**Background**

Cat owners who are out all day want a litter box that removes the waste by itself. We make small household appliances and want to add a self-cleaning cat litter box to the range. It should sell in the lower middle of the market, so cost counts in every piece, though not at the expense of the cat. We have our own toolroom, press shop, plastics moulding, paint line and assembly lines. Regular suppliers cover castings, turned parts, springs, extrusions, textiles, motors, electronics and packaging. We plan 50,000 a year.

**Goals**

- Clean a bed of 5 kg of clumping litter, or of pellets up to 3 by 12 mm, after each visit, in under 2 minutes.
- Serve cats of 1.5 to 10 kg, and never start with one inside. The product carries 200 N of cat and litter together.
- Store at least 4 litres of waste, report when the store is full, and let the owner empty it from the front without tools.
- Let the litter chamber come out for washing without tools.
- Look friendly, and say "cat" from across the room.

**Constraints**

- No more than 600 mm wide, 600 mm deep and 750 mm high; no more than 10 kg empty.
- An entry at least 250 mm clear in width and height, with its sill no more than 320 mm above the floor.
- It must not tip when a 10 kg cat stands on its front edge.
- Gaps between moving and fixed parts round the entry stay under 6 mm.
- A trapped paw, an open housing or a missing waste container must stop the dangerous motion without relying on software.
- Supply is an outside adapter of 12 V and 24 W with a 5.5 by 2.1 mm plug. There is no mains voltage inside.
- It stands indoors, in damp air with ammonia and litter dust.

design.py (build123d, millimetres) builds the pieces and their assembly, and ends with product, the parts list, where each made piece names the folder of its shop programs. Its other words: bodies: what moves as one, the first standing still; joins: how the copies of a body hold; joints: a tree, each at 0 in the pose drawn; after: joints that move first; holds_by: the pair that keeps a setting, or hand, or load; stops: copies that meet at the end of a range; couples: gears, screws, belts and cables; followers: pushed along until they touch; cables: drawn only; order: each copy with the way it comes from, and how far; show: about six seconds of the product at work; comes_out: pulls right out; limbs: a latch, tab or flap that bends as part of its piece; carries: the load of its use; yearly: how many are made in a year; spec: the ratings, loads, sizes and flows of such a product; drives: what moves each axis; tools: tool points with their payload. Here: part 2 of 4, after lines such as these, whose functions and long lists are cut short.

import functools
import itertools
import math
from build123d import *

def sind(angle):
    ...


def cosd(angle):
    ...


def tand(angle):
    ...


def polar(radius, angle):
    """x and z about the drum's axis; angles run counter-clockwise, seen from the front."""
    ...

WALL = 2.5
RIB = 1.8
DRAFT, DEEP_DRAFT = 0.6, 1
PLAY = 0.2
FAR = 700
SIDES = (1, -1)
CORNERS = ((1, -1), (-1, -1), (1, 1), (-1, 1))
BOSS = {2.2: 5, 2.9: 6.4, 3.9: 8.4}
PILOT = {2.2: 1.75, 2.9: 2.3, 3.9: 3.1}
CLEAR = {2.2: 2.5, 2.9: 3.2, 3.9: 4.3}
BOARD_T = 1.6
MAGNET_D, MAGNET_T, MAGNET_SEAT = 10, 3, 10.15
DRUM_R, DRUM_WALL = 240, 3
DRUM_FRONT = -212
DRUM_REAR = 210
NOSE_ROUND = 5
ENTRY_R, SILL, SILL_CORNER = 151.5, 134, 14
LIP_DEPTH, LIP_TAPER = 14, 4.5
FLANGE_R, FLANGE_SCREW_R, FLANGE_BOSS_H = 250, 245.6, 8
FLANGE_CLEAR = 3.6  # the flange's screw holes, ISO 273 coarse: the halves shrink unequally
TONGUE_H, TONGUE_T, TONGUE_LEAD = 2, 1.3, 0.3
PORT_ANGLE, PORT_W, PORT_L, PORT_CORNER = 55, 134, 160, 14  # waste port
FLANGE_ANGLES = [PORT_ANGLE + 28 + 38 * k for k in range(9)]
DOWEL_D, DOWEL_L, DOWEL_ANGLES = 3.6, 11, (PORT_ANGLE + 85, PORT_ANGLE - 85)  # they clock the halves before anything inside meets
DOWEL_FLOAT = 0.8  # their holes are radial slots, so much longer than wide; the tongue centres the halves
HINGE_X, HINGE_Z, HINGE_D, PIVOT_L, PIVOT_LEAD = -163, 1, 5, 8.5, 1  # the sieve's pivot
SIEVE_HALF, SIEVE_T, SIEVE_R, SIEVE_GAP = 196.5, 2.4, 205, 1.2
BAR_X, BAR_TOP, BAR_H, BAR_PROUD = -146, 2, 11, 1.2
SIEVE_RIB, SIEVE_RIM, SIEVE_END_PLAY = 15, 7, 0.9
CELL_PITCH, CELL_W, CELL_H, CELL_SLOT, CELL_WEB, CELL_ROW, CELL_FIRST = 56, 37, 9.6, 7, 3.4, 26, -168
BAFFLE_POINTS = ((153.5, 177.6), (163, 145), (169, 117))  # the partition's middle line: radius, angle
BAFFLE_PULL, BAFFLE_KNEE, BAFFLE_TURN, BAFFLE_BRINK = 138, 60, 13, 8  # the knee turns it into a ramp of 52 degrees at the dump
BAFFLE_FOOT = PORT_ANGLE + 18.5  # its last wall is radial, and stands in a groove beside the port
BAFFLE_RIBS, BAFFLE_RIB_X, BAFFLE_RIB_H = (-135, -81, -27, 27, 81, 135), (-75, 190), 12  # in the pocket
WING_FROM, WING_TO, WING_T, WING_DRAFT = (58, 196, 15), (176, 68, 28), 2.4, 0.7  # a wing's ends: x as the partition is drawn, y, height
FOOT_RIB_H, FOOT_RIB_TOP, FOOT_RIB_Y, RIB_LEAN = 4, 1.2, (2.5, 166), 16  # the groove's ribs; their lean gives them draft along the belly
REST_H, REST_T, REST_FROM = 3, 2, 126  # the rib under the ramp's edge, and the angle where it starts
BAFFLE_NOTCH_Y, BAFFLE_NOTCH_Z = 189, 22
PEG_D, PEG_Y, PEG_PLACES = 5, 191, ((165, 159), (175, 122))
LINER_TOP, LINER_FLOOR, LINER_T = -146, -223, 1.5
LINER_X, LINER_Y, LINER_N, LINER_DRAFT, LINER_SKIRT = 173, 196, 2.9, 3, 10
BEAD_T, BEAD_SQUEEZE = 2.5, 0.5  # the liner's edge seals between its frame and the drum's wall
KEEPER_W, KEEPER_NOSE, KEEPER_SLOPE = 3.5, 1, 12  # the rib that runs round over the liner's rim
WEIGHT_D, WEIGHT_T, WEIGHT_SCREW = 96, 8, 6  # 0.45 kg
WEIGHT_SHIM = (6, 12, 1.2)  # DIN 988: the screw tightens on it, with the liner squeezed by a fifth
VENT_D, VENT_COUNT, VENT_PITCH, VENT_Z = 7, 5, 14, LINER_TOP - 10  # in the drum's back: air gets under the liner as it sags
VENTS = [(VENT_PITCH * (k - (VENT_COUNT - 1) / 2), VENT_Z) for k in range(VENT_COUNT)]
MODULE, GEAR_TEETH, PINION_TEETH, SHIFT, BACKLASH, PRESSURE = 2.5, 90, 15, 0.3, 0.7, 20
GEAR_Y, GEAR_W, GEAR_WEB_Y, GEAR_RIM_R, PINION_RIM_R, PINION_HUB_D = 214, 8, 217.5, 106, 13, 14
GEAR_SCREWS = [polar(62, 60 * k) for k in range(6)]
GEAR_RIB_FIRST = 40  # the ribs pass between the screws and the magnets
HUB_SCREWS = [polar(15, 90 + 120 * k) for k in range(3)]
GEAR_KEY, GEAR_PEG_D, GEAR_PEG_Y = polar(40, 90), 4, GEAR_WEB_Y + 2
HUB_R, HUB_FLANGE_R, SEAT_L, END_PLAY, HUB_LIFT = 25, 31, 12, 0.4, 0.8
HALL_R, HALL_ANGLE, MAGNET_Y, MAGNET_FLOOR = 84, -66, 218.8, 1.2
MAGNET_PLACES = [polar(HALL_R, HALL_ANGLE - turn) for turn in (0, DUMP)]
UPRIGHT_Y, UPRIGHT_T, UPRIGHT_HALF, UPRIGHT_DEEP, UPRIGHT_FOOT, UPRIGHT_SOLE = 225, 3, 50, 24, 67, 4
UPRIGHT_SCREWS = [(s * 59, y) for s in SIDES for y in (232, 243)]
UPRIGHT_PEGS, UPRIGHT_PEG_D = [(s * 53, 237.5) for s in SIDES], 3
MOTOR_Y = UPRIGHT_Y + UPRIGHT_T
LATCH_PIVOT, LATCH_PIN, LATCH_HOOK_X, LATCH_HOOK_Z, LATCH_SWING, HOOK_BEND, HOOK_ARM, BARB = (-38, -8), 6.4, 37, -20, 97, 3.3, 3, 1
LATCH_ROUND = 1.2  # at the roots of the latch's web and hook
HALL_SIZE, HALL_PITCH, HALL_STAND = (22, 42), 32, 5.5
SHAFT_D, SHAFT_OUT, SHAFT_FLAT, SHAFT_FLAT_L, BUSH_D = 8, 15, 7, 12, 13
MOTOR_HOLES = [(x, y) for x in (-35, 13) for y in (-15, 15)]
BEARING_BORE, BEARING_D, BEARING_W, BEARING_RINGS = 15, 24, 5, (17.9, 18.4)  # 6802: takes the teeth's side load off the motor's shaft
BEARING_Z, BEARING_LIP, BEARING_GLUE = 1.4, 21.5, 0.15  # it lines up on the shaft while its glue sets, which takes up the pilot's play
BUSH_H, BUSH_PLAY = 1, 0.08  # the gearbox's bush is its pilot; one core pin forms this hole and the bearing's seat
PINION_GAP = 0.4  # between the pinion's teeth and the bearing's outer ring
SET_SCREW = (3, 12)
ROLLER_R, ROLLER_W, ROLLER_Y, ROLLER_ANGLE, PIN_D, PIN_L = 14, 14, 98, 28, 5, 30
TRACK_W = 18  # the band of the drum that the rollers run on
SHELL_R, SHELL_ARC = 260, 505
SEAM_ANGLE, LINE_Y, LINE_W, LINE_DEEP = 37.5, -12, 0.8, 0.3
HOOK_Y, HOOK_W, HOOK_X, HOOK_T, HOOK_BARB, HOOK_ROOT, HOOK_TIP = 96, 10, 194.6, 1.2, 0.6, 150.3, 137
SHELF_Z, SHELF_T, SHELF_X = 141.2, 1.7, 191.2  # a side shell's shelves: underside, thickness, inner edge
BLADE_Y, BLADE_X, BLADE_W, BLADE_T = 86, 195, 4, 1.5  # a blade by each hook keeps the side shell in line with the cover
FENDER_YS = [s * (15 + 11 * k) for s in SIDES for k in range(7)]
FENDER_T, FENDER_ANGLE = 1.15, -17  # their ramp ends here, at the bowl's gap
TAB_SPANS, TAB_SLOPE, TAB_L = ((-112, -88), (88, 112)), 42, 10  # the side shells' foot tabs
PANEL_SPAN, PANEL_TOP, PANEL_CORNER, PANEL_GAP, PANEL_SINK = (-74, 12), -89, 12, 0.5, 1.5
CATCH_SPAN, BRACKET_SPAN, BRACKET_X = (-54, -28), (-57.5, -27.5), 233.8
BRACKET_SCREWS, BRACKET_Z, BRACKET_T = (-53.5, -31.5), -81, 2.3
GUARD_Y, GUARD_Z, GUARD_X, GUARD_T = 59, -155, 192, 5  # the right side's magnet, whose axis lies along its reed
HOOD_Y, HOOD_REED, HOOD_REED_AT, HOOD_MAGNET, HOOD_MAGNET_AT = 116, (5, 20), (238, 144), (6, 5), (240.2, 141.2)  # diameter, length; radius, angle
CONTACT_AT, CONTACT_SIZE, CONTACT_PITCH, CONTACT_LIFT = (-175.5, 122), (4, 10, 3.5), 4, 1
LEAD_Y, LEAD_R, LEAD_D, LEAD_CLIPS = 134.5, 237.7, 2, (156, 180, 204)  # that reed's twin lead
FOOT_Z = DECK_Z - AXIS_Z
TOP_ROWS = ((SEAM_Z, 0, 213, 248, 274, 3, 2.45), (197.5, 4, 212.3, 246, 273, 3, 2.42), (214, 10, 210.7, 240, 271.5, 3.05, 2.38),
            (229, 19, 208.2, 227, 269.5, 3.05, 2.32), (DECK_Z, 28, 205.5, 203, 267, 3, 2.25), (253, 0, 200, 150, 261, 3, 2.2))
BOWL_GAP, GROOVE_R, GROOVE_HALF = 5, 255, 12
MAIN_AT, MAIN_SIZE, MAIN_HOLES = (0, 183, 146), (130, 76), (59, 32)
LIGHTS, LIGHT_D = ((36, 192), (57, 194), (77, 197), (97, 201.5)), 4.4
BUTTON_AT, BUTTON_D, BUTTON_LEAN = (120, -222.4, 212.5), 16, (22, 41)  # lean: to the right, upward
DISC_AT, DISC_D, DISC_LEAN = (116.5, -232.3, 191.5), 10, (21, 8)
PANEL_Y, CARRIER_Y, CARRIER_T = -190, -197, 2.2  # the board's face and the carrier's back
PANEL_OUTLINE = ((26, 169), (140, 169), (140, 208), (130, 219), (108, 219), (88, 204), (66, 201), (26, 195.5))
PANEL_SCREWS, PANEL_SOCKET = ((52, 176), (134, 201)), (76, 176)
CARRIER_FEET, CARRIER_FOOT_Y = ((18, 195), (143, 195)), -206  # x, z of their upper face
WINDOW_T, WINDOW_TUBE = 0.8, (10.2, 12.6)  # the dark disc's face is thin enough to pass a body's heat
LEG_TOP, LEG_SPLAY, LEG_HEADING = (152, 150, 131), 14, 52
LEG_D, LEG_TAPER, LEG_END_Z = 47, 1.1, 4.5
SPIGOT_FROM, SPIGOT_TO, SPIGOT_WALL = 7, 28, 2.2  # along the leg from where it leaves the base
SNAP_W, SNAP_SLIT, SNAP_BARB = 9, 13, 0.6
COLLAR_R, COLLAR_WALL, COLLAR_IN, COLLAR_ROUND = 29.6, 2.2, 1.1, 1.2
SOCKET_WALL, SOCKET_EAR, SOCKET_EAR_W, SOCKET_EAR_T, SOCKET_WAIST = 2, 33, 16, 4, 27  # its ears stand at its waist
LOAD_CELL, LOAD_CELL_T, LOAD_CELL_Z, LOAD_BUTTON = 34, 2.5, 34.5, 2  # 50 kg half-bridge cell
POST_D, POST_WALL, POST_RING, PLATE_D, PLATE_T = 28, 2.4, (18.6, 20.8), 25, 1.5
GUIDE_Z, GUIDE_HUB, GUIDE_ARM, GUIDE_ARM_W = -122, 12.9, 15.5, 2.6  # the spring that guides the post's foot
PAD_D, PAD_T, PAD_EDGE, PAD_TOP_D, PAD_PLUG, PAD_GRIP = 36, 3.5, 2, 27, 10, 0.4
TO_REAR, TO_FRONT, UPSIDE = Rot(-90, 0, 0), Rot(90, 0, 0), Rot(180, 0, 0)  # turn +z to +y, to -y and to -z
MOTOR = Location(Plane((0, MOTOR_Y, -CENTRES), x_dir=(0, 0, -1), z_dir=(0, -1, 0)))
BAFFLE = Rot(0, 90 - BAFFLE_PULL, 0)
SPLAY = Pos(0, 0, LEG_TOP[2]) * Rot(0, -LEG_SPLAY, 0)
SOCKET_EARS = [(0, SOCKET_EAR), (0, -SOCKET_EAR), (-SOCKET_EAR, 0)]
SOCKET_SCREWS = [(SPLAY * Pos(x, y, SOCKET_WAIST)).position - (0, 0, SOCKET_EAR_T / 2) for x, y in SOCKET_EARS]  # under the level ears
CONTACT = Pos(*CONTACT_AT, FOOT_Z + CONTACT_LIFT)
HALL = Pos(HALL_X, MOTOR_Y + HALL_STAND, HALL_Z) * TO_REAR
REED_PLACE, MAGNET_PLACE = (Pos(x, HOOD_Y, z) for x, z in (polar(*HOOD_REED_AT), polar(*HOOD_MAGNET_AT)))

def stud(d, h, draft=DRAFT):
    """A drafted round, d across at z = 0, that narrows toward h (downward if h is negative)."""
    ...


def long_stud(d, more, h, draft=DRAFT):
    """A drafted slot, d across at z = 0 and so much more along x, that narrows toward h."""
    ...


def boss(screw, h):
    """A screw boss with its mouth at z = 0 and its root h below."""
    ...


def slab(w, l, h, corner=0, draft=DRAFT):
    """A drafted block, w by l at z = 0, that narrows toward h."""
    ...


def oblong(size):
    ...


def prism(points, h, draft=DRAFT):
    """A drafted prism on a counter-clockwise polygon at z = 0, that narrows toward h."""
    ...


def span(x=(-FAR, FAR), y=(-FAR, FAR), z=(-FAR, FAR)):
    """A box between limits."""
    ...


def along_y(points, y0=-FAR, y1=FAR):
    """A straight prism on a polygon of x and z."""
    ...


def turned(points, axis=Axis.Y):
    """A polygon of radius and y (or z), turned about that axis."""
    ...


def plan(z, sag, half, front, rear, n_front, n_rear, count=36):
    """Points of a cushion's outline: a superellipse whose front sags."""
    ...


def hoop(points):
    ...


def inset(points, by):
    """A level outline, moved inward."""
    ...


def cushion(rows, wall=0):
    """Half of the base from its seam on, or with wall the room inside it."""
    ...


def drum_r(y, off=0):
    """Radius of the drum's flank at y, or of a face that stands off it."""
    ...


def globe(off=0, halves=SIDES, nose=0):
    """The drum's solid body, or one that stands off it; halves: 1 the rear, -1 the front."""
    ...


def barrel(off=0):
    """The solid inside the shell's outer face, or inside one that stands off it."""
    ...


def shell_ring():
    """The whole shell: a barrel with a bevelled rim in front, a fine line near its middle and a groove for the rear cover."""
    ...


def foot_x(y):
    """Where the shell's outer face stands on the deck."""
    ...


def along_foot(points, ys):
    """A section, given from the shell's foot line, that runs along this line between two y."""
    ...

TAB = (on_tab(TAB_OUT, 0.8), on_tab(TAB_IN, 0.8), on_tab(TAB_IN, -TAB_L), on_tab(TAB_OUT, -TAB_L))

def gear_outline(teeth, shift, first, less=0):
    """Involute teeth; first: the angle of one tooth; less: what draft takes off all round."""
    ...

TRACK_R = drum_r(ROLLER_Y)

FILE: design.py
def make_light_guide():
    """A clear carrier with four light pipes; it holds the panel board, and traps the button and the window."""
    back = Pos(0, CARRIER_Y, 0) * TO_FRONT
    left, right = CARRIER_FEET[0][0] - 6, CARRIER_FEET[1][0] + 6
    outline = [(left, 183), (44, 170), (142, 170), (right, 183), (right, 197), (126, 218), (109, 218), (88, 205), (left, 197)]
    with BuildPart() as guide:
        add(back * prism(outline, CARRIER_T))
        for x, z in LIGHTS:
            add(back * Pos(x, z, 0) * stud(LIGHT_D, 60, 0.5) & cushion(TOP_ROWS))
            add(back * Pos(x, z, 0) * stud(LIGHT_D, CARRIER_Y - PANEL_Y + 1.6))
        for x, z in PANEL_SCREWS:
            add(back * Pos(x, z, 0) * stud(BOSS[2.9], CARRIER_Y - PANEL_Y))
            add(Pos(x, PANEL_Y, z) * TO_FRONT * stud(PILOT[2.9], 12), mode=Mode.SUBTRACT)
        for x, z in CARRIER_FEET:
            add(back * Pos(x, z - WALL / 2, 0) * slab(10, WALL + 0.14, CARRIER_Y - CARRIER_FOOT_Y + 4.5))
            with Locations((x, CARRIER_FOOT_Y, z)):
                Cylinder(CLEAR[2.9] / 2, 4 * WALL, mode=Mode.SUBTRACT)
            add(Pos(x, CARRIER_FOOT_Y, z) * TO_FRONT * slab(CLEAR[2.9], 4 * WALL, 6, 0, -3), mode=Mode.SUBTRACT)
        with Locations(back * Pos(DISC_AT[0], DISC_AT[2])):
            add(stud(WINDOW_TUBE[1] + 3, CARRIER_T + 2.5))
            with Locations((0, 0, CARRIER_T)):
                add(stud(WINDOW_TUBE[1] + 0.2, 2.5, -6), mode=Mode.SUBTRACT)
            add(slab(WINDOW_TUBE[1] + 1.5, RIB + 0.08, CARRIER_T + 2.5, 0, 1))
            add(stud(WINDOW_TUBE[0] - PLAY, CARRIER_T + 2.5, -DRAFT), mode=Mode.SUBTRACT)
        with Locations(back * Pos(BUTTON_AT[0], BUTTON_AT[2])):
            Cylinder(1.8, 3 * CARRIER_T, mode=Mode.SUBTRACT)
    return guide.part


def board(outline, holes):
    with BuildPart() as plate:
        with BuildSketch():
            Polygon(*outline, align=None)
            with Locations(*holes):
                Circle(CLEAR[2.9] / 2, mode=Mode.SUBTRACT)
        extrude(amount=BOARD_T)
    return plate.part


MAIN_SCREWS = [(s * MAIN_HOLES[0], t * MAIN_HOLES[1]) for s, t in CORNERS]
HALL_SCREWS = [(0, t * HALL_PITCH / 2) for t in SIDES]
HALL_SOCKET = (0, 7)


def make_main_board():
    return board(oblong(MAIN_SIZE), MAIN_SCREWS)


def make_panel_board():
    return board(PANEL_OUTLINE, PANEL_SCREWS)


def make_hall_board():
    return board(oblong(HALL_SIZE), HALL_SCREWS)


# ---------------------------------------------------------------- legs: z runs up the leg from where it leaves the base, x outward
def level(z):
    """The level plane at height z over the floor, in a leg's frame."""
    return SPLAY.inverse() * Pos(0, 0, z)


def above(z):
    return level(z) * span(z=(0, FAR))


LEG_L = LEG_TOP[2] / cosd(LEG_SPLAY) + 8
SPIGOT_D = LEG_D + 2 * SPIGOT_FROM * tand(LEG_TAPER)
SHOULDER = SPIGOT_TO + WALL + 0.1  # the socket's shoulder, over the post's ring
SNAP_Z = SHOULDER + SOCKET_WALL + 0.15
POST_TOP = LOAD_CELL_Z - LOAD_BUTTON - 0.5


def post_d(z):
    return POST_D - 2 * (SPIGOT_TO - z) * tand(DEEP_DRAFT)


def spring_arms(radius, w, reach):
    """Three curved arms, each with a tab outward at one end and a tab inward at the other."""
    with BuildSketch() as arms:
        Circle(radius + w / 2)
        Circle(radius - w / 2, mode=Mode.SUBTRACT)
        with PolarLocations(radius, 3):
            Rectangle(w + 2.5, 3, mode=Mode.SUBTRACT)
        for s in SIDES:
            with PolarLocations(radius + s * (reach - w / 2 + 0.4) / 2, 3, s * math.degrees((1.5 + 0.7 * w) / radius)):
                Rectangle(reach + w / 2 - 0.4, 1.3 * w)
    return arms.sketch


def guide_bore():
    return SPIGOT_D - 2 * SPIGOT_WALL - 2 * (SPIGOT_FROM - GUIDE_Z) * tand(LEG_TAPER)


def make_leg():
    """Its floor is a hub on three arms, which takes the post's side load and moves with the post, so that nothing rubs beside the load cell."""
    r, bore = SPIGOT_D / 2, SPIGOT_D / 2 - SPIGOT_WALL
    with BuildPart() as leg:
        with Locations((0, 0, SPIGOT_FROM)):
            add(stud(SPIGOT_D, -LEG_L - SPIGOT_FROM, LEG_TAPER))
        add(above(LEG_END_Z), mode=Mode.INTERSECT)
        fillet(leg.faces().sort_by(Axis.Z)[0].edges(), 1.3)
        with Locations((0, 0, SPIGOT_FROM)):
            add(stud(SPIGOT_D, SNAP_Z + 4 - SPIGOT_FROM))
        for turn in (0, 180):  # barbs on two arms
            barb = turned([(r - 1, SNAP_Z), (r + SNAP_BARB, SNAP_Z), (r + SNAP_BARB, SNAP_Z + 0.8), (r - 0.5, SNAP_Z + 4), (r - 1, SNAP_Z + 4)], Axis.Z)
            add(Rot(0, 0, turn) * (Rot(0, 0, 90) * barb & span((0, FAR), (-SNAP_W / 2, SNAP_W / 2))))
        for t in SIDES:
            add(span(y=(t * SNAP_W / 2, t * FAR), z=(SPIGOT_TO, FAR)), mode=Mode.SUBTRACT)
            with Locations((0, t * (SNAP_W / 2 + 0.75), SPIGOT_TO - SNAP_SLIT)):
                add(slab(2 * LEG_D, 1.6, 2 * SNAP_SLIT, 0, -DRAFT), mode=Mode.SUBTRACT)
        with Locations((0, 0, SPIGOT_FROM)):
            add([stud(2 * bore, GUIDE_Z - SPIGOT_FROM, LEG_TAPER), stud(2 * bore, 40, -0.5)], mode=Mode.SUBTRACT)
        with Locations((0, 0, GUIDE_Z)):
            add(stud(guide_bore(), -20, -DRAFT), mode=Mode.SUBTRACT)
        with BuildSketch(Plane.XY.offset(GUIDE_Z)):
            add(spring_arms(GUIDE_ARM, GUIDE_ARM_W, guide_bore() / 2 - GUIDE_ARM + 0.6))
            Circle(GUIDE_HUB)
        extrude(amount=WALL)
        with Locations((0, 0, GUIDE_Z)):
            add([stud(post_d(GUIDE_Z) + PLAY, WALL, -DEEP_DRAFT), Pos(0, 0, WALL) * stud(post_d(GUIDE_Z) + 1.1, -0.5, 45)], mode=Mode.SUBTRACT)
    return leg.part


def socket_ear(at, off=0):
    """The outline of an ear, or one that stands off it, drawn along the leg."""
    size, corner = (SOCKET_EAR_W + 6, SOCKET_EAR_W), SOCKET_EAR_W / 2 - 2
    place = Pos(0, 0, SOCKET_WAIST) * Rot(0, 0, math.degrees(math.atan2(at[1], at[0]))) * Pos(SOCKET_EAR + corner - size[0] / 2, 0)
    with BuildPart() as ear:
        with BuildSketch(Plane(place).offset(-7)):
            RectangleRounded(size[0] + 2 * off, size[1] + 2 * off, corner + off)
        extrude(amount=14)
    return ear.part


def make_leg_socket():
    """Takes the leg's spigot."""
    bore = SPIGOT_D + 0.15
    roof = LOAD_CELL_Z + LOAD_CELL_T
    with BuildPart() as socket:
        with Locations((0, 0, SOCKET_WAIST)):
            add(stud(bore + 2 * SOCKET_WALL + 0.6, -SOCKET_WAIST - 6))
            add(stud(bore + 2 * SOCKET_WALL + 0.6, SHOULDER + SOCKET_WALL - SOCKET_WAIST))
        add(above(LEG_TOP[2] + COLLAR_WALL + PLAY), mode=Mode.INTERSECT)
        with Locations((0, 0, SHOULDER + 1)):
            add(slab(LOAD_CELL + 2 * SOCKET_WALL + 0.2, LOAD_CELL + 2 * SOCKET_WALL + 0.2, roof + WALL - SHOULDER - 1, 8))
        for at, screw in zip(SOCKET_EARS, SOCKET_SCREWS):
            add(socket_ear(at) & level(screw.Z) * span(z=(0, SOCKET_EAR_T)))
        with Locations(*[(x, y, SOCKET_WAIST) for x, y in SOCKET_EARS]):
            Cylinder(CLEAR[3.9] / 2 + 0.4, 3 * SOCKET_EAR_T, mode=Mode.SUBTRACT)
        with Locations((0, 0, SHOULDER)):
            add(stud(bore - 0.3, -SHOULDER - 10, -DRAFT), mode=Mode.SUBTRACT)
            add(slab(LOAD_CELL + 0.7, LOAD_CELL + 0.7, LOAD_CELL_Z - SHOULDER, 6.35, 5), mode=Mode.SUBTRACT)
        with Locations((0, 0, roof)):  # the cell's seat; its tongue bends into a window, and its lead leaves by it
            add(slab(LOAD_CELL + PLAY, LOAD_CELL + PLAY, SHOULDER - roof, 6.1, -DRAFT), mode=Mode.SUBTRACT)
            add(slab(LOAD_CELL - 9, LOAD_CELL - 9, WALL, 4, -1), mode=Mode.SUBTRACT)
        with BuildSketch(Plane.XY.offset(SHOULDER)):  # windows for the leg's arms
            Circle(bore / 2 - 0.15)
            Circle(bore / 2 - SPIGOT_WALL - 1.2, mode=Mode.SUBTRACT)
            Rectangle(2 * LEG_D, SNAP_W + 0.2, mode=Mode.INTERSECT)
        extrude(amount=SOCKET_WALL, mode=Mode.SUBTRACT)
    return socket.part


def make_post():
    """Floats in the leg on three curved arms, and carries the foot's load to the cell.."""
    inner, outer = POST_RING
    arm = (POST_D / 2 + inner) / 2
    with BuildPart() as post:
        with Locations((0, 0, SPIGOT_TO)):
            add(stud(POST_D, -LEG_L - SPIGOT_TO, DEEP_DRAFT))
            add(stud(POST_D, POST_TOP - SPIGOT_TO))
        add(above(PAD_T), mode=Mode.INTERSECT)
        with BuildSketch(Plane.XY.offset(SPIGOT_TO)):  # the ring that the leg clamps, with flats that pass the leg's barbs
            Circle(SPIGOT_D / 2 - 0.4)
            Rectangle(2 * outer, LEG_D, mode=Mode.INTERSECT)
            Circle(inner, mode=Mode.SUBTRACT)
        extrude(amount=WALL)
        with BuildSketch(Plane.XY.offset(SPIGOT_TO)):  # each arm runs from the post to the ring
            Circle(arm + 0.75)
            Circle(arm - 0.75, mode=Mode.SUBTRACT)
            with PolarLocations(arm, 3):
                Rectangle(4, 3, mode=Mode.SUBTRACT)
            with PolarLocations(arm + 1.1, 3, 9):
                Rectangle(3.4, 2)
            with PolarLocations(arm - 1.1, 3, -9):
                Rectangle(3.4, 2)
        extrude(amount=WALL)
        with Locations((0, 0, POST_TOP)):
            add(stud(post_d(POST_TOP) - 2 * POST_WALL, -LEG_L - POST_TOP, DEEP_DRAFT), mode=Mode.SUBTRACT)
            add(stud(PLATE_D + 0.3, 0.5 - PLATE_T), mode=Mode.SUBTRACT)
    return post.part


def make_press_plate():
    with BuildPart() as plate:
        Cylinder(PLATE_D / 2, PLATE_T, align=(Align.CENTER, Align.CENTER, Align.MIN))
    return plate.part


def make_foot_pad():
    sole = -LEG_TOP[2] / cosd(LEG_SPLAY)
    plug = post_d(sole + PAD_PLUG) - 2 * POST_WALL + PAD_GRIP
    with BuildPart() as pad:
        with Locations(level(0) * Pos(-sole * sind(LEG_SPLAY), 0, 0)):
            add(turned([(0, 0), (PAD_D / 2, 0), (PAD_D / 2, PAD_EDGE), (PAD_TOP_D / 2, PAD_T), (0, PAD_T)], Axis.Z))  # its top sheds grit
        fillet(pad.faces().filter_by(GeomType.PLANE).sort_by(Axis.Z)[0].edges(), 1.5)
        add(Pos(0, 0, sole + PAD_T + PAD_PLUG) * stud(plug, -PAD_PLUG - 8, -0.5) & above(1))  # hollow plug
        add(Pos(0, 0, sole + PAD_T + PAD_PLUG) * stud(plug - 6, -PAD_PLUG - 8, 2) & above(PAD_T), mode=Mode.SUBTRACT)
    return pad.part


# ---------------------------------------------------------------- drum: its origin is the middle of its axis
def entry(off, y):
    """The entry's outline at y: a circle with a flat sill."""
    with BuildSketch(Plane.XZ.offset(-y)) as outline:
        with Locations(Rot(0, 0, -90)):
            Circle(ENTRY_R + off)
        with Locations((0, -SILL - off - 50)):
            Rectangle(400, 100, mode=Mode.SUBTRACT)
        fillet(outline.vertices(), SILL_CORNER + off)
    return outline.sketch


def entry_hole():
    lean = LIP_TAPER / LIP_DEPTH
    return loft([entry(1.6, DRUM_FRONT - 0.5), entry(-lean, DRUM_FRONT + 1), entry(-LIP_TAPER - lean, DRUM_FRONT + LIP_DEPTH + 1)], ruled=True, mode=Mode.PRIVATE)


def port():
    """The waste port, which spans the joint and is widest there."""
    narrow = PORT_W / 2 - PORT_L / 2 * tand(2)
    with BuildPart() as hole:
        with BuildSketch(Plane.XY.offset(DRUM_R - 40)) as outline:
            Polygon((PORT_W / 2, 0), (narrow, PORT_L / 2), (-narrow, PORT_L / 2), (-PORT_W / 2, 0), (-narrow, -PORT_L / 2), (narrow, -PORT_L / 2), align=None)
            fillet([v for v in outline.vertices() if abs(v.Y) > 1], PORT_CORNER)
        extrude(amount=60)
    return hole.part.moved(Rot(0, 90 - PORT_ANGLE, 0))


FLANGE_SCREWS = [polar(FLANGE_SCREW_R, angle) for angle in FLANGE_ANGLES]
DOWELS = [polar(FLANGE_SCREW_R, angle) for angle in DOWEL_ANGLES]
DOWEL_SLOTS = [Pos(x, 0, z) * Rot(0, -angle, 0) * TO_REAR for (x, z), angle in zip(DOWELS, DOWEL_ANGLES)]
NOSES = {1: 2 * NOSE_ROUND, -1: NOSE_ROUND}


def end_wall(half):
    """How far the inner face of a half's flat end lies from the joint."""
    return (DRUM_REAR if half > 0 else -DRUM_FRONT) - DRUM_WALL


def liner_contour(half):
    """Points where the level of the liner's rim meets a half's inner face, counter-clockwise from joint to joint."""
    end = end_wall(half)
    flank = [(math.sqrt(drum_r(y, -DRUM_WALL) ** 2 - LINER_TOP ** 2), y) for y in (end * sind(90 * k / 16) for k in (*range(12), 13))]
    quarter = flank + [(flank[-1][0] * k / 4, end) for k in (3, 2, 1)]
    return [Vector(half * x, half * y, LINER_TOP) for x, y in quarter + [(0, end)] + [(-x, y) for x, y in quarter[::-1]]]


def liner_keeper(half):
    """The rib over the liner's rim: it holds the bead down on the wall, and drips into the bed."""
    points = liner_contour(half)
    points = [points[0] * 2 - points[1], *points, points[-1] * 2 - points[-2]]
    nose = KEEPER_W * tand(RIB_LEAN) - PLAY
    section = ((-2.5, -2.5 * tand(RIB_LEAN) - PLAY), (KEEPER_W, nose), (KEEPER_W, nose + KEEPER_NOSE), (-9, nose + KEEPER_NOSE + (KEEPER_W + 9) * tand(KEEPER_SLOPE)))
    rows = [[p + Vector(0, 0, up) for p in inset(points, by)[1:-1]] for by, up in section]
    steps = [0, *itertools.accumulate((b - a).length for a, b in zip(points[1:-1], points[2:-1]))]
    mouth = Solid.make_loft([Wire([Edge.make_spline(row, parameters=steps), Edge.make_line(row[-1], row[0])]) for row in rows], ruled=True)
    return span(y=(half * FOOT_RIB_Y[0], half * FAR), z=(rows[0][0].Z + 0.1, rows[-1][0].Z - 0.1)) - mouth


def foot_groove(half):
    """Two ribs along the wall, between which the partition's closing edge stands.."""
    root, lean = WALL / 2 + PLAY, tand(RIB_LEAN)
    section = ((root - lean, -1), (root + FOOT_RIB_H * lean, FOOT_RIB_H), (root + FOOT_RIB_H * lean + FOOT_RIB_TOP, FOOT_RIB_H),
               (root + (2 * FOOT_RIB_H + 1) * lean + FOOT_RIB_TOP, -1))
    ys = [FOOT_RIB_Y[0] + (FOOT_RIB_Y[1] - FOOT_RIB_Y[0]) * k / 10 for k in range(11)]
    return [Rot(0, 90 - BAFFLE_FOOT, 0) * Solid.make_loft([Wire.make_polygon([(s * x, half * y, drum_r(y, -DRUM_WALL) - deep) for x, deep in section]) for y in ys])
            for s in SIDES]


def ramp_rest(half):
    """A rib on the shoulder and the end, which the litter presses the ramp's edge onto.."""
    strip = BAFFLE * (baffle_inside(-PLAY) - baffle_inside(-PLAY - REST_T))
    sector = along_y([(0, 0), polar(300, BAFFLE_FOOT + 3), polar(300, REST_FROM)], half * FOOT_RIB_Y[1], half * (end_wall(half) + 1))
    return (strip & sector) - Pos(0, -half * REST_H, 0) * globe(-DRUM_WALL, (half,), NOSES[half] - DRUM_WALL)


def drum_fittings(half):
    """What each half carries inside: the sieve's pivot, pegs and seats for the partition, and the rib over the liner. but for the last."""
    outward = TO_REAR if half > 0 else TO_FRONT
    with BuildPart() as fittings:
        with Locations(Pos(HINGE_X, half * (SIEVE_HALF + SIEVE_END_PLAY), HINGE_Z) * outward):
            add(stud(HINGE_D + 4.6, 20, -DRAFT))
            add([stud(HINGE_D + 0.4, 20), stud(HINGE_D + 0.4 + 2 * PIVOT_LEAD, 2 * PIVOT_LEAD, 45)], mode=Mode.SUBTRACT)
        with Locations(*[Pos(x, half * (PEG_Y - 3), z) * outward for x, z in (polar(*place) for place in PEG_PLACES)]):
            add([stud(PEG_D - 0.3, 35, -DRAFT), stud(PEG_D - 0.3, -3.5, 22)])  # with a pointed end
        add(liner_keeper(half))
        add(foot_groove(half))
        add(ramp_rest(half))
        add(globe(-DRUM_WALL / 2, (half,), NOSES[half] - DRUM_WALL / 2), mode=Mode.INTERSECT)
    return fittings.part

def flange(half):
    return Rot(0, -PORT_ANGLE, 0) * turned([(DRUM_R - 2, 0), (FLANGE_R, 0), (FLANGE_R - 0.04, half * DRUM_WALL), (DRUM_R - 2, half * DRUM_WALL)])


def drum_half(half, nose):
    """Half of the drum, solid, with its roller track and its flange."""
    edges = [(TRACK_R - y * tand(DRAFT), half * (ROLLER_Y + y)) for y in (-TRACK_W / 2, TRACK_W / 2)]
    band = lambda r: Rot(0, -PORT_ANGLE, 0) * turned(edges + [(r, y) for _, y in edges[::-1]])
    with BuildPart() as body:
        add(globe(0, (half,), nose))
        add(band(FLANGE_R), mode=Mode.SUBTRACT)
        add(band(TRACK_R - WALL))
        add(flange(half))
    return body.part


def make_drum_front():
    inner = DRUM_R - DRUM_WALL
    with BuildPart() as drum:
        add(drum_half(-1, NOSE_ROUND))
        with Locations(*[Pos(x, -1, z) * TO_FRONT for x, z in FLANGE_SCREWS]):
            add(stud(BOSS[2.9], FLANGE_BOSS_H - 1))
        add(globe(-DRUM_WALL, (-1,), NOSE_ROUND - DRUM_WALL), mode=Mode.SUBTRACT)
        add(Rot(0, -PORT_ANGLE, 0) * turned([(inner, 0), (inner + TONGUE_T, 0), (inner + TONGUE_T - 0.2, TONGUE_H), (inner + 0.1, TONGUE_H)]))
        loft([entry(WALL - LIP_TAPER / LIP_DEPTH, DRUM_FRONT + 1), entry(WALL - LIP_TAPER, DRUM_FRONT + LIP_DEPTH)], ruled=True)
        add(entry_hole(), mode=Mode.SUBTRACT)
        add(drum_fittings(-1))
        add(port(), mode=Mode.SUBTRACT)
        with Locations(*[Pos(x, 0, z) * TO_FRONT for x, z in FLANGE_SCREWS]):
            add(stud(PILOT[2.9], FLANGE_BOSS_H), mode=Mode.SUBTRACT)
        with Locations(*[Pos(x, 0, z) * TO_REAR for x, z in DOWELS]):
            add([stud(DOWEL_D, DOWEL_L - 3), Pos(0, 0, DOWEL_L - 3) * stud(DOWEL_D - 2 * (DOWEL_L - 3) * tand(DRAFT), 3, 20)])
    return drum.part


def make_drum_rear():
    rebate, stand = DRUM_R - DRUM_WALL + TONGUE_T + 0.15, GEAR_WEB_Y - DRUM_REAR
    with BuildPart() as drum:
        add(drum_half(1, 2 * NOSE_ROUND))
        add(globe(-DRUM_WALL, (1,), 2 * NOSE_ROUND - DRUM_WALL), mode=Mode.SUBTRACT)
        add(Rot(0, -PORT_ANGLE, 0) * turned([(0, 0), (rebate + TONGUE_LEAD, 0), (rebate, TONGUE_LEAD), (rebate - 0.2, TONGUE_H + PLAY), (0, TONGUE_H + PLAY)]), mode=Mode.SUBTRACT)
        add(drum_fittings(1))
        add(port(), mode=Mode.SUBTRACT)
        with Locations(*[Pos(x, 0, z) * TO_REAR for x, z in FLANGE_SCREWS]):
            add(stud(FLANGE_CLEAR, DRUM_WALL, -DRAFT), mode=Mode.SUBTRACT)
        with Locations(*DOWEL_SLOTS):
            add([long_stud(DOWEL_D + PLAY, DOWEL_FLOAT, DRUM_WALL, -DRAFT), long_stud(DOWEL_D + 1.6, DOWEL_FLOAT, 1, 45)], mode=Mode.SUBTRACT)
        with Locations(*[Pos(x, GEAR_WEB_Y, z) * TO_REAR for x, z in GEAR_SCREWS + HUB_SCREWS]):
            add(stud(BOSS[2.9], -stand, -DRAFT))
            add(stud(PILOT[2.9], -stand - 1.1), mode=Mode.SUBTRACT)
        with Locations(*[Pos(x, DRUM_REAR, z) * TO_REAR for x, z in ((0, 0), GEAR_KEY)]):  # pilot and key for the gear
            add(stud(GEAR_PEG_D, GEAR_PEG_Y - DRUM_REAR))
        with Locations(*[Pos(x, DRUM_REAR, z) * TO_REAR for x, z in MAGNET_PLACES]):  # posts shut the magnets into the gear
            add(stud(GEAR_PEG_D, MAGNET_Y - PLAY - DRUM_REAR))
        with Locations(*[Pos(x, end_wall(1), z) * TO_REAR for x, z in VENTS]):
            add(stud(VENT_D, DRUM_WALL), mode=Mode.SUBTRACT)
    return drum.part


@functools.cache
def baffle_line():
    """The partition's middle line in x and z, turned so that the piece lies level: an arc, a ramp, and a wall that runs on into the drum's."""
    foot = Axis((0, 0, 0), (*polar(1, BAFFLE_FOOT + 90 - BAFFLE_PULL), 0))
    with BuildLine() as line:
        arc = ThreePointArc(*[polar(r, angle + 90 - BAFFLE_PULL) for r, angle in BAFFLE_POINTS])
        knee = JernArc(arc @ 1, arc % 1, BAFFLE_KNEE, -BAFFLE_TURN)
        FilletPolyline(knee @ 1, Axis(knee @ 1, knee % 1).intersect(foot), foot.direction * FLANGE_R, radius=BAFFLE_BRINK)
    return line.wire()


def baffle_z(x):
    """The height of that line at x."""
    return baffle_line().intersect(Edge.make_line((x, 0), (x, FAR))).vertices()[0].Y


def wing(side):
    """A fence on the ramp."""
    (start, low), (end, high) = ((Vector(x, side * y, baffle_z(x)), h) for x, y, h in (WING_FROM, WING_TO))
    run, up = end - start, Vector(0, 0, 1)
    across = up.cross(run).normalized()
    lean = across.cross(up) * tand(2)
    section = [start - run * 0.1 + up * z + across * s * (WING_T / 2 + z * tand(WING_DRAFT)) for z, s in ((9, 1), (9, -1), (-high - 1, -1), (-high - 1, 1))]
    outline = [at + (up - lean * way) * z - across * WING_T for at, way, z in ((start, 1, 8), (start, 1, -low), (end, -1, -high), (end, -1, 8))]
    wall = Solid.extrude(Face(Wire.make_polygon(section)), run * 1.2)
    return wall & Solid.extrude(Face(Wire.make_polygon(outline)), across * 2 * WING_T) & baffle_inside(1)


def baffle_rib(y):
    """A rib on the pocket's side, from near the lip to the brink.."""
    xs = range(*BAFFLE_RIB_X, 20)
    highs = [BAFFLE_RIB_H * share for share in (0.3, 0.7, *[1] * (len(xs) - 2))]
    half = lambda z: RIB / 2 - z * tand(DEEP_DRAFT)
    lean = lambda x: tand(3) * (2 * (x - xs[0]) / (xs[-1] - xs[0]) - 1)  # of a section, so that both ends have draft
    return Solid.make_loft([Wire.make_polygon([(x - z * lean(x), y + s * half(z), baffle_z(x) + z) for z, s in ((-3, 1), (-3, -1), (high, -1), (high, 1))])
                            for x, high in zip(xs, highs)])


BAFFLE_EYES = [polar(r, angle + 90 - BAFFLE_PULL) for r, angle in PEG_PLACES]


def make_partition():
    """Walls off the pocket that holds the clean litter while the clumps slide to the port."""
    with BuildPart() as partition:
        extrude(Plane.XZ * Face(baffle_line().offset_2d(WALL / 2)), amount=-DRUM_FRONT + 5, both=True)
        with Locations(*[Pos(x, t * PEG_Y, z + PEG_D + 0.5) for x, z in BAFFLE_EYES for t in SIDES]):  # eyes for the pegs
            add(slab(12, 2.2, -22, 0, -DRAFT))
        add([baffle_rib(y) for y in BAFFLE_RIBS])
        add(baffle_inside(), mode=Mode.SUBTRACT)
        with Locations(*[Pos(x, t * PEG_Y, z) * TO_REAR for x, z in BAFFLE_EYES for t in SIDES]):
            Cylinder(PEG_D / 2 + 0.05, 10, mode=Mode.SUBTRACT)
        add([wing(t) for t in SIDES])
        add(globe(-DRUM_WALL - 0.4, SIDES, 2 * NOSE_ROUND - DRUM_WALL), mode=Mode.INTERSECT)
        edge = polar(BAFFLE_POINTS[0][0], 180 - math.degrees(BAFFLE_NOTCH_Z / BAFFLE_POINTS[0][0]) + 90 - BAFFLE_PULL)[0]
        for t in SIDES:  # room for the sieve's arms
            add(span((-FAR, edge), (t * BAFFLE_NOTCH_Y, t * FAR)), mode=Mode.SUBTRACT)
    return partition.part


def baffle_inside(more=0):
    """All that lies on the cat's side of the partition, and so much more of its wall."""
    face = min((baffle_line().offset_2d(WALL / 2 - more, side=side, closed=False) for side in (Side.LEFT, Side.RIGHT)), key=lambda wire: wire.center().Y)
    a, b = sorted((face @ 0, face @ 1), key=lambda p: p.X)
    outline = Wire([*face.edges(), *Wire.make_polygon([b, (b.X + 90, b.Y), (b.X + 90, 0), (a.X - 90, 0), (a.X - 90, a.Y), a], close=False).edges()])
    return Solid.extrude(Plane.XZ.offset(-FAR / 2) * Face(outline), (0, -FAR, 0))


SIEVE_CENTRE = (BAR_X - BAR_PROUD - SIEVE_R, BAR_TOP - BAR_H)


def sieve_drum(off):
    """The round body whose face the lattice lies on."""
    return Pos(SIEVE_CENTRE[0], -FAR / 2, SIEVE_CENTRE[1]) * Rot(0, 180, 0) * TO_REAR * Solid.make_cylinder(SIEVE_R + off, FAR)


def sieve_openings():
    """Staggered openings shaped like an I, in y and z."""
    high = 2 * CELL_ROW - CELL_WEB
    half = [(CELL_W / 2, 0), (CELL_W / 2, -CELL_H), (CELL_SLOT / 2, -CELL_H), (CELL_SLOT / 2, CELL_H - high), (CELL_W / 2, CELL_H - high), (CELL_W / 2, -high)]
    cell = Face(Wire.make_polygon([(-y, z) for y, z in half] + half[::-1]))
    return [Pos(CELL_FIRST + CELL_PITCH * (column + row % 2 / 2), SIEVE_CENTRE[1] - 0.5 - CELL_ROW * row) * cell for row in range(-1, 5) for column in range(-1, 8)]


def make_sieve():
    room = DRUM_WALL + SIEVE_GAP
    thick = BAR_PROUD + SIEVE_T
    field = Face(Wire.make_polygon(sieve_edge(room + SIEVE_RIM)))
    cells = [face for cell in sieve_openings() for face in (cell & field or Compound()).faces() if face.area > 60]
    with BuildPart() as sieve:
        add((sieve_drum(0) - sieve_drum(-SIEVE_T)) & span((-DRUM_R, 0), (-SIEVE_HALF, SIEVE_HALF), (-DRUM_R, SIEVE_CENTRE[1] + 1)))
        add(globe(-room), mode=Mode.INTERSECT)
        with Locations(Pos(BAR_X - thick + 0.6, 0, BAR_TOP - BAR_H / 2) * Rot(0, 90, 0)):
            add(slab(BAR_H, 2 * SIEVE_HALF - 0.5, thick - 0.6, 0, 1))
        with Locations(Pos(BAR_X - 2, 0, SIEVE_CENTRE[1] + 1.3) * Rot(0, -90, 0)):  # stiffening rib
            add(slab(2, 2 * SIEVE_HALF - 4, SIEVE_RIB))
        with Locations(*[Pos(BAR_X - 2, t * (SIEVE_HALF - 1.9), HINGE_Z - 2.5) * Rot(0, 0, -2 * t * DRAFT) * Rot(0, -90, 0) for t in SIDES]):  # arms
            add(slab(13, 3.4, BAR_X - 2 - HINGE_X + 4.5))
        with Locations(*[Pos(HINGE_X, t * (SIEVE_HALF - 1), HINGE_Z) * outward for t, outward in zip(SIDES, (TO_REAR, TO_FRONT))]):  # pivot pins
            add(turned([(0, 0), (HINGE_D / 2, 0), (HINGE_D / 2 - 0.1, PIVOT_L - 1), (HINGE_D / 2 - PIVOT_LEAD, PIVOT_L + 1), (0, PIVOT_L + 1)], Axis.Z))
        add([Solid.extrude(Plane.YZ * cell, (-DRUM_R, 0, 0)) for cell in cells], mode=Mode.SUBTRACT)
    return sieve.part


def sieve_edge(margin):
    """A polygon in y and z that keeps a margin from the drum's wall."""
    points = []
    for step in range(15):
        x, z = (a + b for a, b in zip(SIEVE_CENTRE, polar(SIEVE_R - SIEVE_T / 2, -2.6 * step)))
        ys = [y for y in range(int(SIEVE_HALF) - SIEVE_RIM) if drum_r(y, -margin) > math.hypot(x, z)]
        if ys:
            points.append((ys[-1], z - 0.3))
    return [(-y, z) for y, z in points] + points[::-1]


def liner_wall(off, z0, z1):
    """The body inside the liner's upright wall, or one that stands off it, between two heights."""
    sizes = [(z, off - (LINER_TOP - z) * tand(LINER_DRAFT)) for z in (z0, z1)]
    return Solid.make_loft([hoop(plan(z, 0, LINER_X + more, LINER_Y + more, LINER_Y + more, LINER_N, LINER_N)) for z, more in sizes], ruled=True)


def liner_rim(off, z):
    """A slice of the drum's room, or of one that stands off it, from under the frame up to z."""
    return globe(off - DRUM_WALL, SIDES, NOSE_ROUND) & span(z=(LINER_TOP - LINER_T - WALL, z))


def make_liner_frame():
    with BuildPart() as frame:
        add(liner_rim(BEAD_SQUEEZE - BEAD_T, LINER_TOP - LINER_T))
        add(liner_wall(2, LINER_TOP - LINER_SKIRT, LINER_TOP - LINER_T - 1))
        add(liner_wall(0, LINER_FLOOR - 5, LINER_TOP + 5), mode=Mode.SUBTRACT)
    return frame.part


def liner_body(off=0):
    return liner_wall(-off, LINER_FLOOR - 5, LINER_TOP + 5) & globe(-DRUM_WALL - 0.5 - off) & span(z=(LINER_FLOOR + off, LINER_TOP + 4 * bool(off)))


def make_liner():
    """A tray whose rim covers the frame, and ends in a bead that is drawn as moulded: the drum's wall squeezes it by a fifth."""
    with BuildPart() as liner:
        add(liner_rim(BEAD_SQUEEZE, LINER_TOP) - liner_rim(BEAD_SQUEEZE - BEAD_T, LINER_TOP - LINER_T))
        add(liner_body())
        add(liner_body(LINER_T), mode=Mode.SUBTRACT)
        with Locations((0, 0, LINER_FLOOR)):
            Cylinder(WEIGHT_SHIM[1] / 2 - PLAY, 4 * LINER_T, mode=Mode.SUBTRACT)  # stretches over the shim
    return liner.part


def make_liner_weight():
    with BuildPart() as weight:
        Cylinder(WEIGHT_D / 2, WEIGHT_T, align=(Align.CENTER, Align.CENTER, Align.MIN))
        Hole(WEIGHT_SCREW / 2)  # tapped M6
    return weight.part


# ---------------------------------------------------------------- drive
MAGNET_BED = GEAR_Y + GEAR_W - MAGNET_Y - MAGNET_T  # the floor of a magnet's pocket, in the gear's frame


def make_drum_gear():
    """About z, which points to the front; z = 0 is the teeth's rear face."""
    web = GEAR_Y + GEAR_W - GEAR_WEB_Y
    with BuildPart() as gear:
        extrude(gear_outline(GEAR_TEETH, -SHIFT, -90 + 180 / GEAR_TEETH), GEAR_W)
        add(stud(2 * GEAR_RIM_R, web - WALL, 2), mode=Mode.SUBTRACT)
        with Locations((0, 0, web)):
            add(stud(2 * GEAR_RIM_R - 0.2, GEAR_W, -DRAFT), mode=Mode.SUBTRACT)
            with PolarLocations((GEAR_RIM_R + HUB_R) / 2 + 0.5, 6, GEAR_RIB_FIRST):
                add(slab(GEAR_RIM_R - HUB_R + 1, RIB, GEAR_W - web - 0.3))
            with Locations(*GEAR_SCREWS):  # cups over the drum's bosses carry the torque
                add(stud(BOSS[2.9] + 4, 2.5))
                add(stud(BOSS[2.9] + 0.5, 2.5, -2), mode=Mode.SUBTRACT)
        with Locations((0, 0, web - WALL)):
            thrust = GEAR_WEB_Y + WALL - UPRIGHT_Y + END_PLAY
            add(stud(2 * HUB_R + 5.4, thrust))
            add(stud(2 * HUB_R, thrust, -1), mode=Mode.SUBTRACT)
        with Locations(*[(x, y, MAGNET_BED) for x, y in MAGNET_PLACES]):  # pockets that open toward the drum
            with Locations((0, 0, -MAGNET_FLOOR)):
                add(stud(MAGNET_D + 3.6, MAGNET_FLOOR + WALL, -DRAFT))
            add(stud(MAGNET_SEAT, GEAR_W, -DRAFT), mode=Mode.SUBTRACT)
        with Locations(*GEAR_SCREWS, *HUB_SCREWS):
            Hole(CLEAR[2.9] / 2)
        with Locations((0, 0), GEAR_KEY):
            Hole(GEAR_PEG_D / 2)
    return gear.part


def make_hub():
    """The drum's journal, about z, which points to the rear; its flange takes the forward thrust."""
    length = UPRIGHT_Y + SEAT_L + END_PLAY - GEAR_WEB_Y - WALL
    small = HUB_R - length * tand(DRAFT)
    with BuildPart() as hub:
        add(turned([(0, 0), (small - 0.5, 0), (small, 0.5), (HUB_R, length), (HUB_FLANGE_R, length), (HUB_FLANGE_R - 0.1, length + WALL),
                    (HUB_R - WALL, length + WALL), (small - WALL, WALL), (0, WALL)], Axis.Z))
        with Locations(*[(x, -z) for x, z in HUB_SCREWS]):
            Hole(CLEAR[2.9] / 2)
    return hub.part


PINION_Z = BEARING_Z + BEARING_W + PINION_GAP  # the teeth's rear face, in the motor's frame
SET_SCREW_AT = Pos(SHAFT_FLAT - SHAFT_D / 2 + SET_SCREW[1], 0, PINION_Z + GEAR_W / 2) * Rot(0, 90, 0)


def shaft_section(z, off):
    """The motor's 8 mm shaft with its flat, and so much play all round."""
    with BuildSketch(Plane.XY.offset(z)) as section:
        Circle(SHAFT_D / 2 + off)
        with Locations((SHAFT_FLAT + off, 0)):
            Rectangle(SHAFT_D, SHAFT_D, mode=Mode.SUBTRACT)
    return section.sketch


def make_pinion(tapped=True):
    """In the motor's frame. The shaft's flat turns it, a set screw locates it, and its hub runs in the bearing."""
    start, front, hub = BEARING_Z + PINION_GAP, PINION_Z + GEAR_W, BEARING_BORE / 2 - 0.01
    ends = [Pos(0, 0, z) * gear_outline(PINION_TEETH, SHIFT, 180, less).outer_wire() for z, less in ((PINION_Z, 0), (front, GEAR_W * tand(DRAFT)))]
    with BuildPart() as pinion:
        add(Solid.make_loft(ends, ruled=True))
        with Locations((0, 0, front)):
            add(stud(2 * PINION_RIM_R, WALL - GEAR_W, 2), mode=Mode.SUBTRACT)
            add(stud(PINION_HUB_D, -GEAR_W, -DEEP_DRAFT))
            with Locations(((PINION_RIM_R + PINION_HUB_D / 2) / 2, 0)):  # a spoke for the set screw
                add(slab(PINION_RIM_R - PINION_HUB_D / 2 + 2, 2 * SET_SCREW[0], -GEAR_W, 0, -DEEP_DRAFT))
        with Locations((0, 0, PINION_Z)):
            add(stud(BEARING_RINGS[0] - PLAY, -PINION_GAP, 10))
        small = hub - (PINION_Z - start) * tand(DRAFT)
        add(turned([(0, start), (small - 0.5, start), (small, start + 0.5), (hub, PINION_Z), (0, PINION_Z)], Axis.Z))
        for end in (start, front):  # the bore is narrowest at the teeth's rear face
            loft([shaft_section(z, 0.03 + abs(z - PINION_Z) * tand(DRAFT)) for z in (PINION_Z, end)], ruled=True, mode=Mode.SUBTRACT)
        with Locations((0, 0, SHAFT_OUT - SHAFT_FLAT_L + PLAY)):  # clears the shaft's round part
            add(stud(SHAFT_D + 0.3, -BEARING_W, -DEEP_DRAFT), mode=Mode.SUBTRACT)
        if tapped:
            with Locations(SET_SCREW_AT):  # M3, in a gap between two teeth
                Cylinder(SET_SCREW[0] / 2, 2 * SET_SCREW[1] + 2, mode=Mode.SUBTRACT)
    return pinion.part


SEAT_R = HUB_R + 0.25


def half_sleeve(side):
    """Half of the journal's seat, about the drum's axis: -1 the lower, 1 the upper, which leaves the drum free to ride on its rollers."""
    lean, r = SEAT_L * tand(DRAFT), SEAT_R + HUB_LIFT * (side > 0)
    ring = turned([(r - lean, UPRIGHT_Y), (r + 2.8, UPRIGHT_Y), (r + 2.8 - lean, UPRIGHT_Y + SEAT_L), (r, UPRIGHT_Y + SEAT_L)])
    return Rot(0, side * 90, 0) * ring & Pos(0, UPRIGHT_Y - 1, side * 25.05) * TO_REAR * slab(100, 50, SEAT_L + 2)


def bearing_seat():
    """In the motor's frame: the pilot for the gearbox's bush, and a bore with a lead-in; the outer ring lies between its shoulder and the pinion."""
    r, mouth = (BEARING_D + BEARING_GLUE) / 2, BEARING_Z + BEARING_W
    pilot = (BUSH_D + BUSH_PLAY) / 2
    return turned([(0, 0), (pilot, 0), (pilot, BUSH_H), (BEARING_LIP / 2, BUSH_H), (BEARING_LIP / 2, BEARING_Z), (r, BEARING_Z), (r, mouth - 0.4), (r + 0.4, mouth),
                   (0, mouth)], Axis.Z)


def upright_holes():
    """In its feet, for the screws and the deck's pegs."""
    return [Pos(x, y, FOOT_Z) * stud(d, UPRIGHT_SOLE + 0.5) for places, d in ((UPRIGHT_SCREWS, CLEAR[3.9] + 0.1), (UPRIGHT_PEGS, UPRIGHT_PEG_D + 0.15)) for x, y in places]


def make_upright():
    """Stands on the deck, and holds the journal's seat, the motor, the pinion's bearing and the Hall board in one piece."""
    face = Pos(0, UPRIGHT_Y, 0) * TO_FRONT
    with BuildPart() as upright:
        add(face * prism([(-UPRIGHT_FOOT, FOOT_Z), (UPRIGHT_FOOT, FOOT_Z), (UPRIGHT_FOOT, FOOT_Z + 5), (UPRIGHT_HALF, FOOT_Z + 50), (UPRIGHT_HALF, -0.1),
                          (-UPRIGHT_HALF, -0.1), (-UPRIGHT_HALF, FOOT_Z + 50), (-UPRIGHT_FOOT, FOOT_Z + 5)], -UPRIGHT_T))
        add(face * stud(2 * SEAT_R + 1, -UPRIGHT_T), mode=Mode.SUBTRACT)
        add(half_sleeve(-1))
        for s in SIDES:
            with Locations(Pos(s * (UPRIGHT_HALF - 1.6), UPRIGHT_Y + 1, (FOOT_Z - 22) / 2) * TO_REAR):  # side ribs
                add(slab(2.8, -FOOT_Z - 22 + 2, UPRIGHT_DEEP - 1))
            with Locations(Pos(s * (UPRIGHT_HALF - 2 + UPRIGHT_FOOT - 0.2) / 2, UPRIGHT_Y + 1, FOOT_Z) * TO_REAR):  # feet
                add(slab(UPRIGHT_FOOT - UPRIGHT_HALF + 1.8, 2 * UPRIGHT_SOLE + 0.2, UPRIGHT_DEEP - 1.5))
        add(span(z=(-FAR, FOOT_Z)), mode=Mode.SUBTRACT)
        add(upright_holes(), mode=Mode.SUBTRACT)
        with Locations(MOTOR):
            with Locations((0, 0, UPRIGHT_T)):
                add(stud(BEARING_D + 2 * WALL, BEARING_Z + BEARING_W - UPRIGHT_T))
            add(bearing_seat(), mode=Mode.SUBTRACT)
            with Locations(*MOTOR_HOLES):
                add(stud(4.4, UPRIGHT_T), mode=Mode.SUBTRACT)
        with Locations(*[HALL * Pos(*at) for at in HALL_SCREWS]):
            add(stud(BOSS[2.9], -HALL_STAND, -DRAFT))
            add(stud(PILOT[2.9], -HALL_STAND - UPRIGHT_T), mode=Mode.SUBTRACT)
        with Locations(Pos(LATCH_PIVOT[0], UPRIGHT_Y + SEAT_L + PLAY, LATCH_PIVOT[1]) * TO_REAR):
            add(stud(LATCH_PIN, UPRIGHT_T - SEAT_L - PLAY, -DRAFT))
            add(stud(PILOT[2.9], -SEAT_L - 1), mode=Mode.SUBTRACT)
        with Locations(Pos(LATCH_HOOK_X - 3.2, MOTOR_Y, LATCH_HOOK_Z + 1.5) * TO_REAR):  # the latch's keeper
            add(slab(6, 2.8, SEAT_L - UPRIGHT_T))
    return upright.part


def make_hub_latch():
    """Swings over the journal and snaps shut, so that the gear stays in mesh."""
    y = MOTOR_Y + PLAY
    deep = UPRIGHT_Y + SEAT_L - y
    face = Pos(0, y, 0) * TO_FRONT
    x, z, edge = LATCH_HOOK_X, LATCH_HOOK_Z, 0.3
    web = (face * stud(2 * (x + HOOK_ARM), -WALL) - face * stud(2 * (SEAT_R + HUB_LIFT) + 2, -WALL)) & span(z=(edge, FAR))
    with BuildPart() as latch:
        add(half_sleeve(1))
        add(web & span(x=(-SEAT_R, FAR)))  # the rounds end short of where the open latch rests on the upright
        fillet([e for e in latch.edges(Select.NEW) if e.geom_type == GeomType.CIRCLE], LATCH_ROUND)
        add(web)
        with Locations(face * Pos(x - LATCH_ROUND, edge)):  # a round relief at the hook's root
            add(stud(2 * LATCH_ROUND, -WALL, -DRAFT), mode=Mode.SUBTRACT)
        add(face * prism([(LATCH_PIVOT[0] - 3, LATCH_PIVOT[1]), (LATCH_PIVOT[0] + 4.5, LATCH_PIVOT[1]), (-SEAT_R - 4, 12), (LATCH_PIVOT[0] + 1, 12)], -WALL))
        with Locations(face * Pos(*LATCH_PIVOT)):
            add(stud(LATCH_PIN + 4.8, -deep))
            add(stud(LATCH_PIN + 0.4, -deep, -0.5), mode=Mode.SUBTRACT)
        add(face * prism([(x, 8), (x, z), (x - PLAY - BARB, z), (x - PLAY - BARB, z - 0.8), (x + 0.6, z - 4.5),
                          (x + 6, z - 9), (x + 7.2, z - 7.5), (x + HOOK_ARM, z - 3), (x + HOOK_ARM, 8)], -deep))
    return latch.part


# ---------------------------------------------------------------- shell: its origin is the middle of the drum's axis
def side_zone():
    """From the deck up to the seam; the foot has a little draft."""
    rise = lambda x: FOOT_Z + (foot_x(0) - x) * tand(DRAFT)
    return along_y([(100, rise(100)), (300, rise(300)), (300, 300 * tand(SEAM_ANGLE)), (100, 100 * tand(SEAM_ANGLE))])


def panel_zone(off, draft=-DRAFT):
    """The side latch's outline, drawn along x."""
    middle = Pos(SHELL_R - 10, sum(PANEL_SPAN) / 2, PANEL_TOP - 60) * Rot(0, -90, 0)
    return middle * slab(120 + 2 * off, PANEL_SPAN[1] - PANEL_SPAN[0] + 2 * off, 80, PANEL_CORNER + off, draft)


def blade_slots():
    """Slots in a side shell's shelves for the top cover's blades."""
    return [Pos(BLADE_X, t * BLADE_Y, SHELF_Z - 1) * slab(BLADE_W + 0.3, BLADE_T + 0.5, 40, 0, -0.5) for t in SIDES]


def fender(y):
    """A rib whose edge runs in from the wall as a ramp, and then on round the drum."""
    r = drum_r(y, BOWL_GAP)
    half = lambda radius: FENDER_T / 2 + (radius - r) * tand(DEEP_DRAFT)
    ring = turned([(radius, y + s * half(radius)) for radius, s in ((r - 2, 1), (r - 2, -1), (SHELL_R, -1), (SHELL_R, 1))])
    with BuildPart() as zone:
        with BuildSketch(Plane.XZ.offset(-y)):
            with BuildLine():
                arc = CenterArc((0, 0), r, -45, 45 + FENDER_ANGLE)
                Polyline(arc @ 1, arc @ 1 + (arc % 1) * 110, (300, -200), arc @ 0)
            make_face()
        extrude(amount=2, both=True)
    return Rot(0, 180, 0) * ring & zone.part


OUTWARD = Rot(0, 90, 0)


@functools.cache
def side_shell():
    """What the two sides share, drawn as the right one."""
    bracket = Pos(SHELL_R - 10, sum(BRACKET_SPAN) / 2, BRACKET_Z - 10) * Rot(0, -90, 0) * slab(32, BRACKET_SPAN[1] - BRACKET_SPAN[0] + 1, 40, 0, -DRAFT)
    with BuildPart() as inside:
        add([fender(y) for y in FENDER_YS])
        add(bracket, mode=Mode.SUBTRACT)
        for x, y, w in ((HOOK_X + PLAY, HOOK_Y - 1, HOOK_W + 5), (SHELF_X, BLADE_Y, BLADE_T + 4.5)):
            with Locations(*[Pos(x, t * y, SHELF_Z + SHELF_T / 2) * OUTWARD for t in SIDES]):
                add(slab(SHELF_T, w, 20, 0, -DRAFT))
        with Locations(*[Pos(BRACKET_X, y, BRACKET_Z) * Rot(0, -90, 0) for y in BRACKET_SCREWS]):
            add(boss(2.9, 16))
        add(barrel(-WALL / 2), mode=Mode.INTERSECT)
    with BuildPart() as side:
        add([shell_ring() & side_zone(), inside.part & side_zone()])
        add([panel_zone(0), *blade_slots()], mode=Mode.SUBTRACT)
        add([along_foot(TAB, ys) for ys in TAB_SPANS])
    return side.part


def make_side_right():
    mouth = Pos(GUARD_X - 1, GUARD_Y, GUARD_Z) * OUTWARD
    with BuildPart() as side:
        add(side_shell())
        add(mouth * slab(MAGNET_D + 3, GUARD_T + 3.2, 20, 0, -DRAFT) & barrel(-WALL / 2))  # the magnet's pocket
        add(mouth * slab(MAGNET_SEAT + 0.1, GUARD_T + 0.2, 20) & barrel(-WALL), mode=Mode.SUBTRACT)
        add(mouth * Pos(5, 0, 0) * slab(MAGNET_D + 11, GUARD_T, -20, 0, -DRAFT), mode=Mode.SUBTRACT)
        add(mouth * Pos(0, 0, MAGNET_D / 2 + 1) * slab(MAGNET_D + 1, 1.2, 14, 0, -DRAFT) & barrel(-WALL / 2))  # it stands on this rib
    return side.part


def make_side_left():
    inward = Rot(0, -90, 0)  # a feature's tip lies at z = 0, and its root in the wall
    deep, length, high = CONTACT_SIZE
    with BuildPart() as fittings:
        with Locations(*[REED_PLACE * Pos(1, t * HOOD_REED[1] / 4, 0) * inward for t in SIDES]):  # the reed's cradle
            add(slab(HOOD_REED[0] + 3, 1.5, 20, 0, -DRAFT))
        with Locations(REED_PLACE * Rot(0, 90, 0)):
            Cylinder(HOOD_REED[0] / 2 + 0.03, HOOD_REED[1], rotation=(90, 0, 0), mode=Mode.SUBTRACT)
            add(slab(HOOD_REED[0] + 0.06, HOOD_REED[1], 3, 0, -8), mode=Mode.SUBTRACT)
        with Locations(CONTACT * Pos(deep / 2, -1.5, high + 0.75) * inward):  # a corner for the contact pads
            add(slab(1.4, length + 0.1, 20, 0, -DRAFT))
            with Locations((-high / 2, 0.7 - length / 2, 0)):
                add(slab(high + 0.9, 1.4, 20, 0, -DRAFT))
        for angle in LEAD_CLIPS:  # pairs of fins hold the lead
            x, z = polar(LEAD_R, angle)
            with Locations(*[Pos(x + LEAD_D, LEAD_Y + t * (LEAD_D + 1.3) / 2, z) * inward for t in SIDES]):
                add(slab(6, 1.2, 12, 0, -DRAFT))
        add(barrel(-WALL / 2), mode=Mode.INTERSECT)
    with BuildPart() as side:
        add(mirror(side_shell(), about=Plane.YZ, mode=Mode.PRIVATE))
        add(fittings.part)
    return side.part


SINK = Pos(foot_x(0), 0, FOOT_Z) * Rot(0, -PANEL_SINK, 0) * Pos(-foot_x(0), 0, -FOOT_Z)
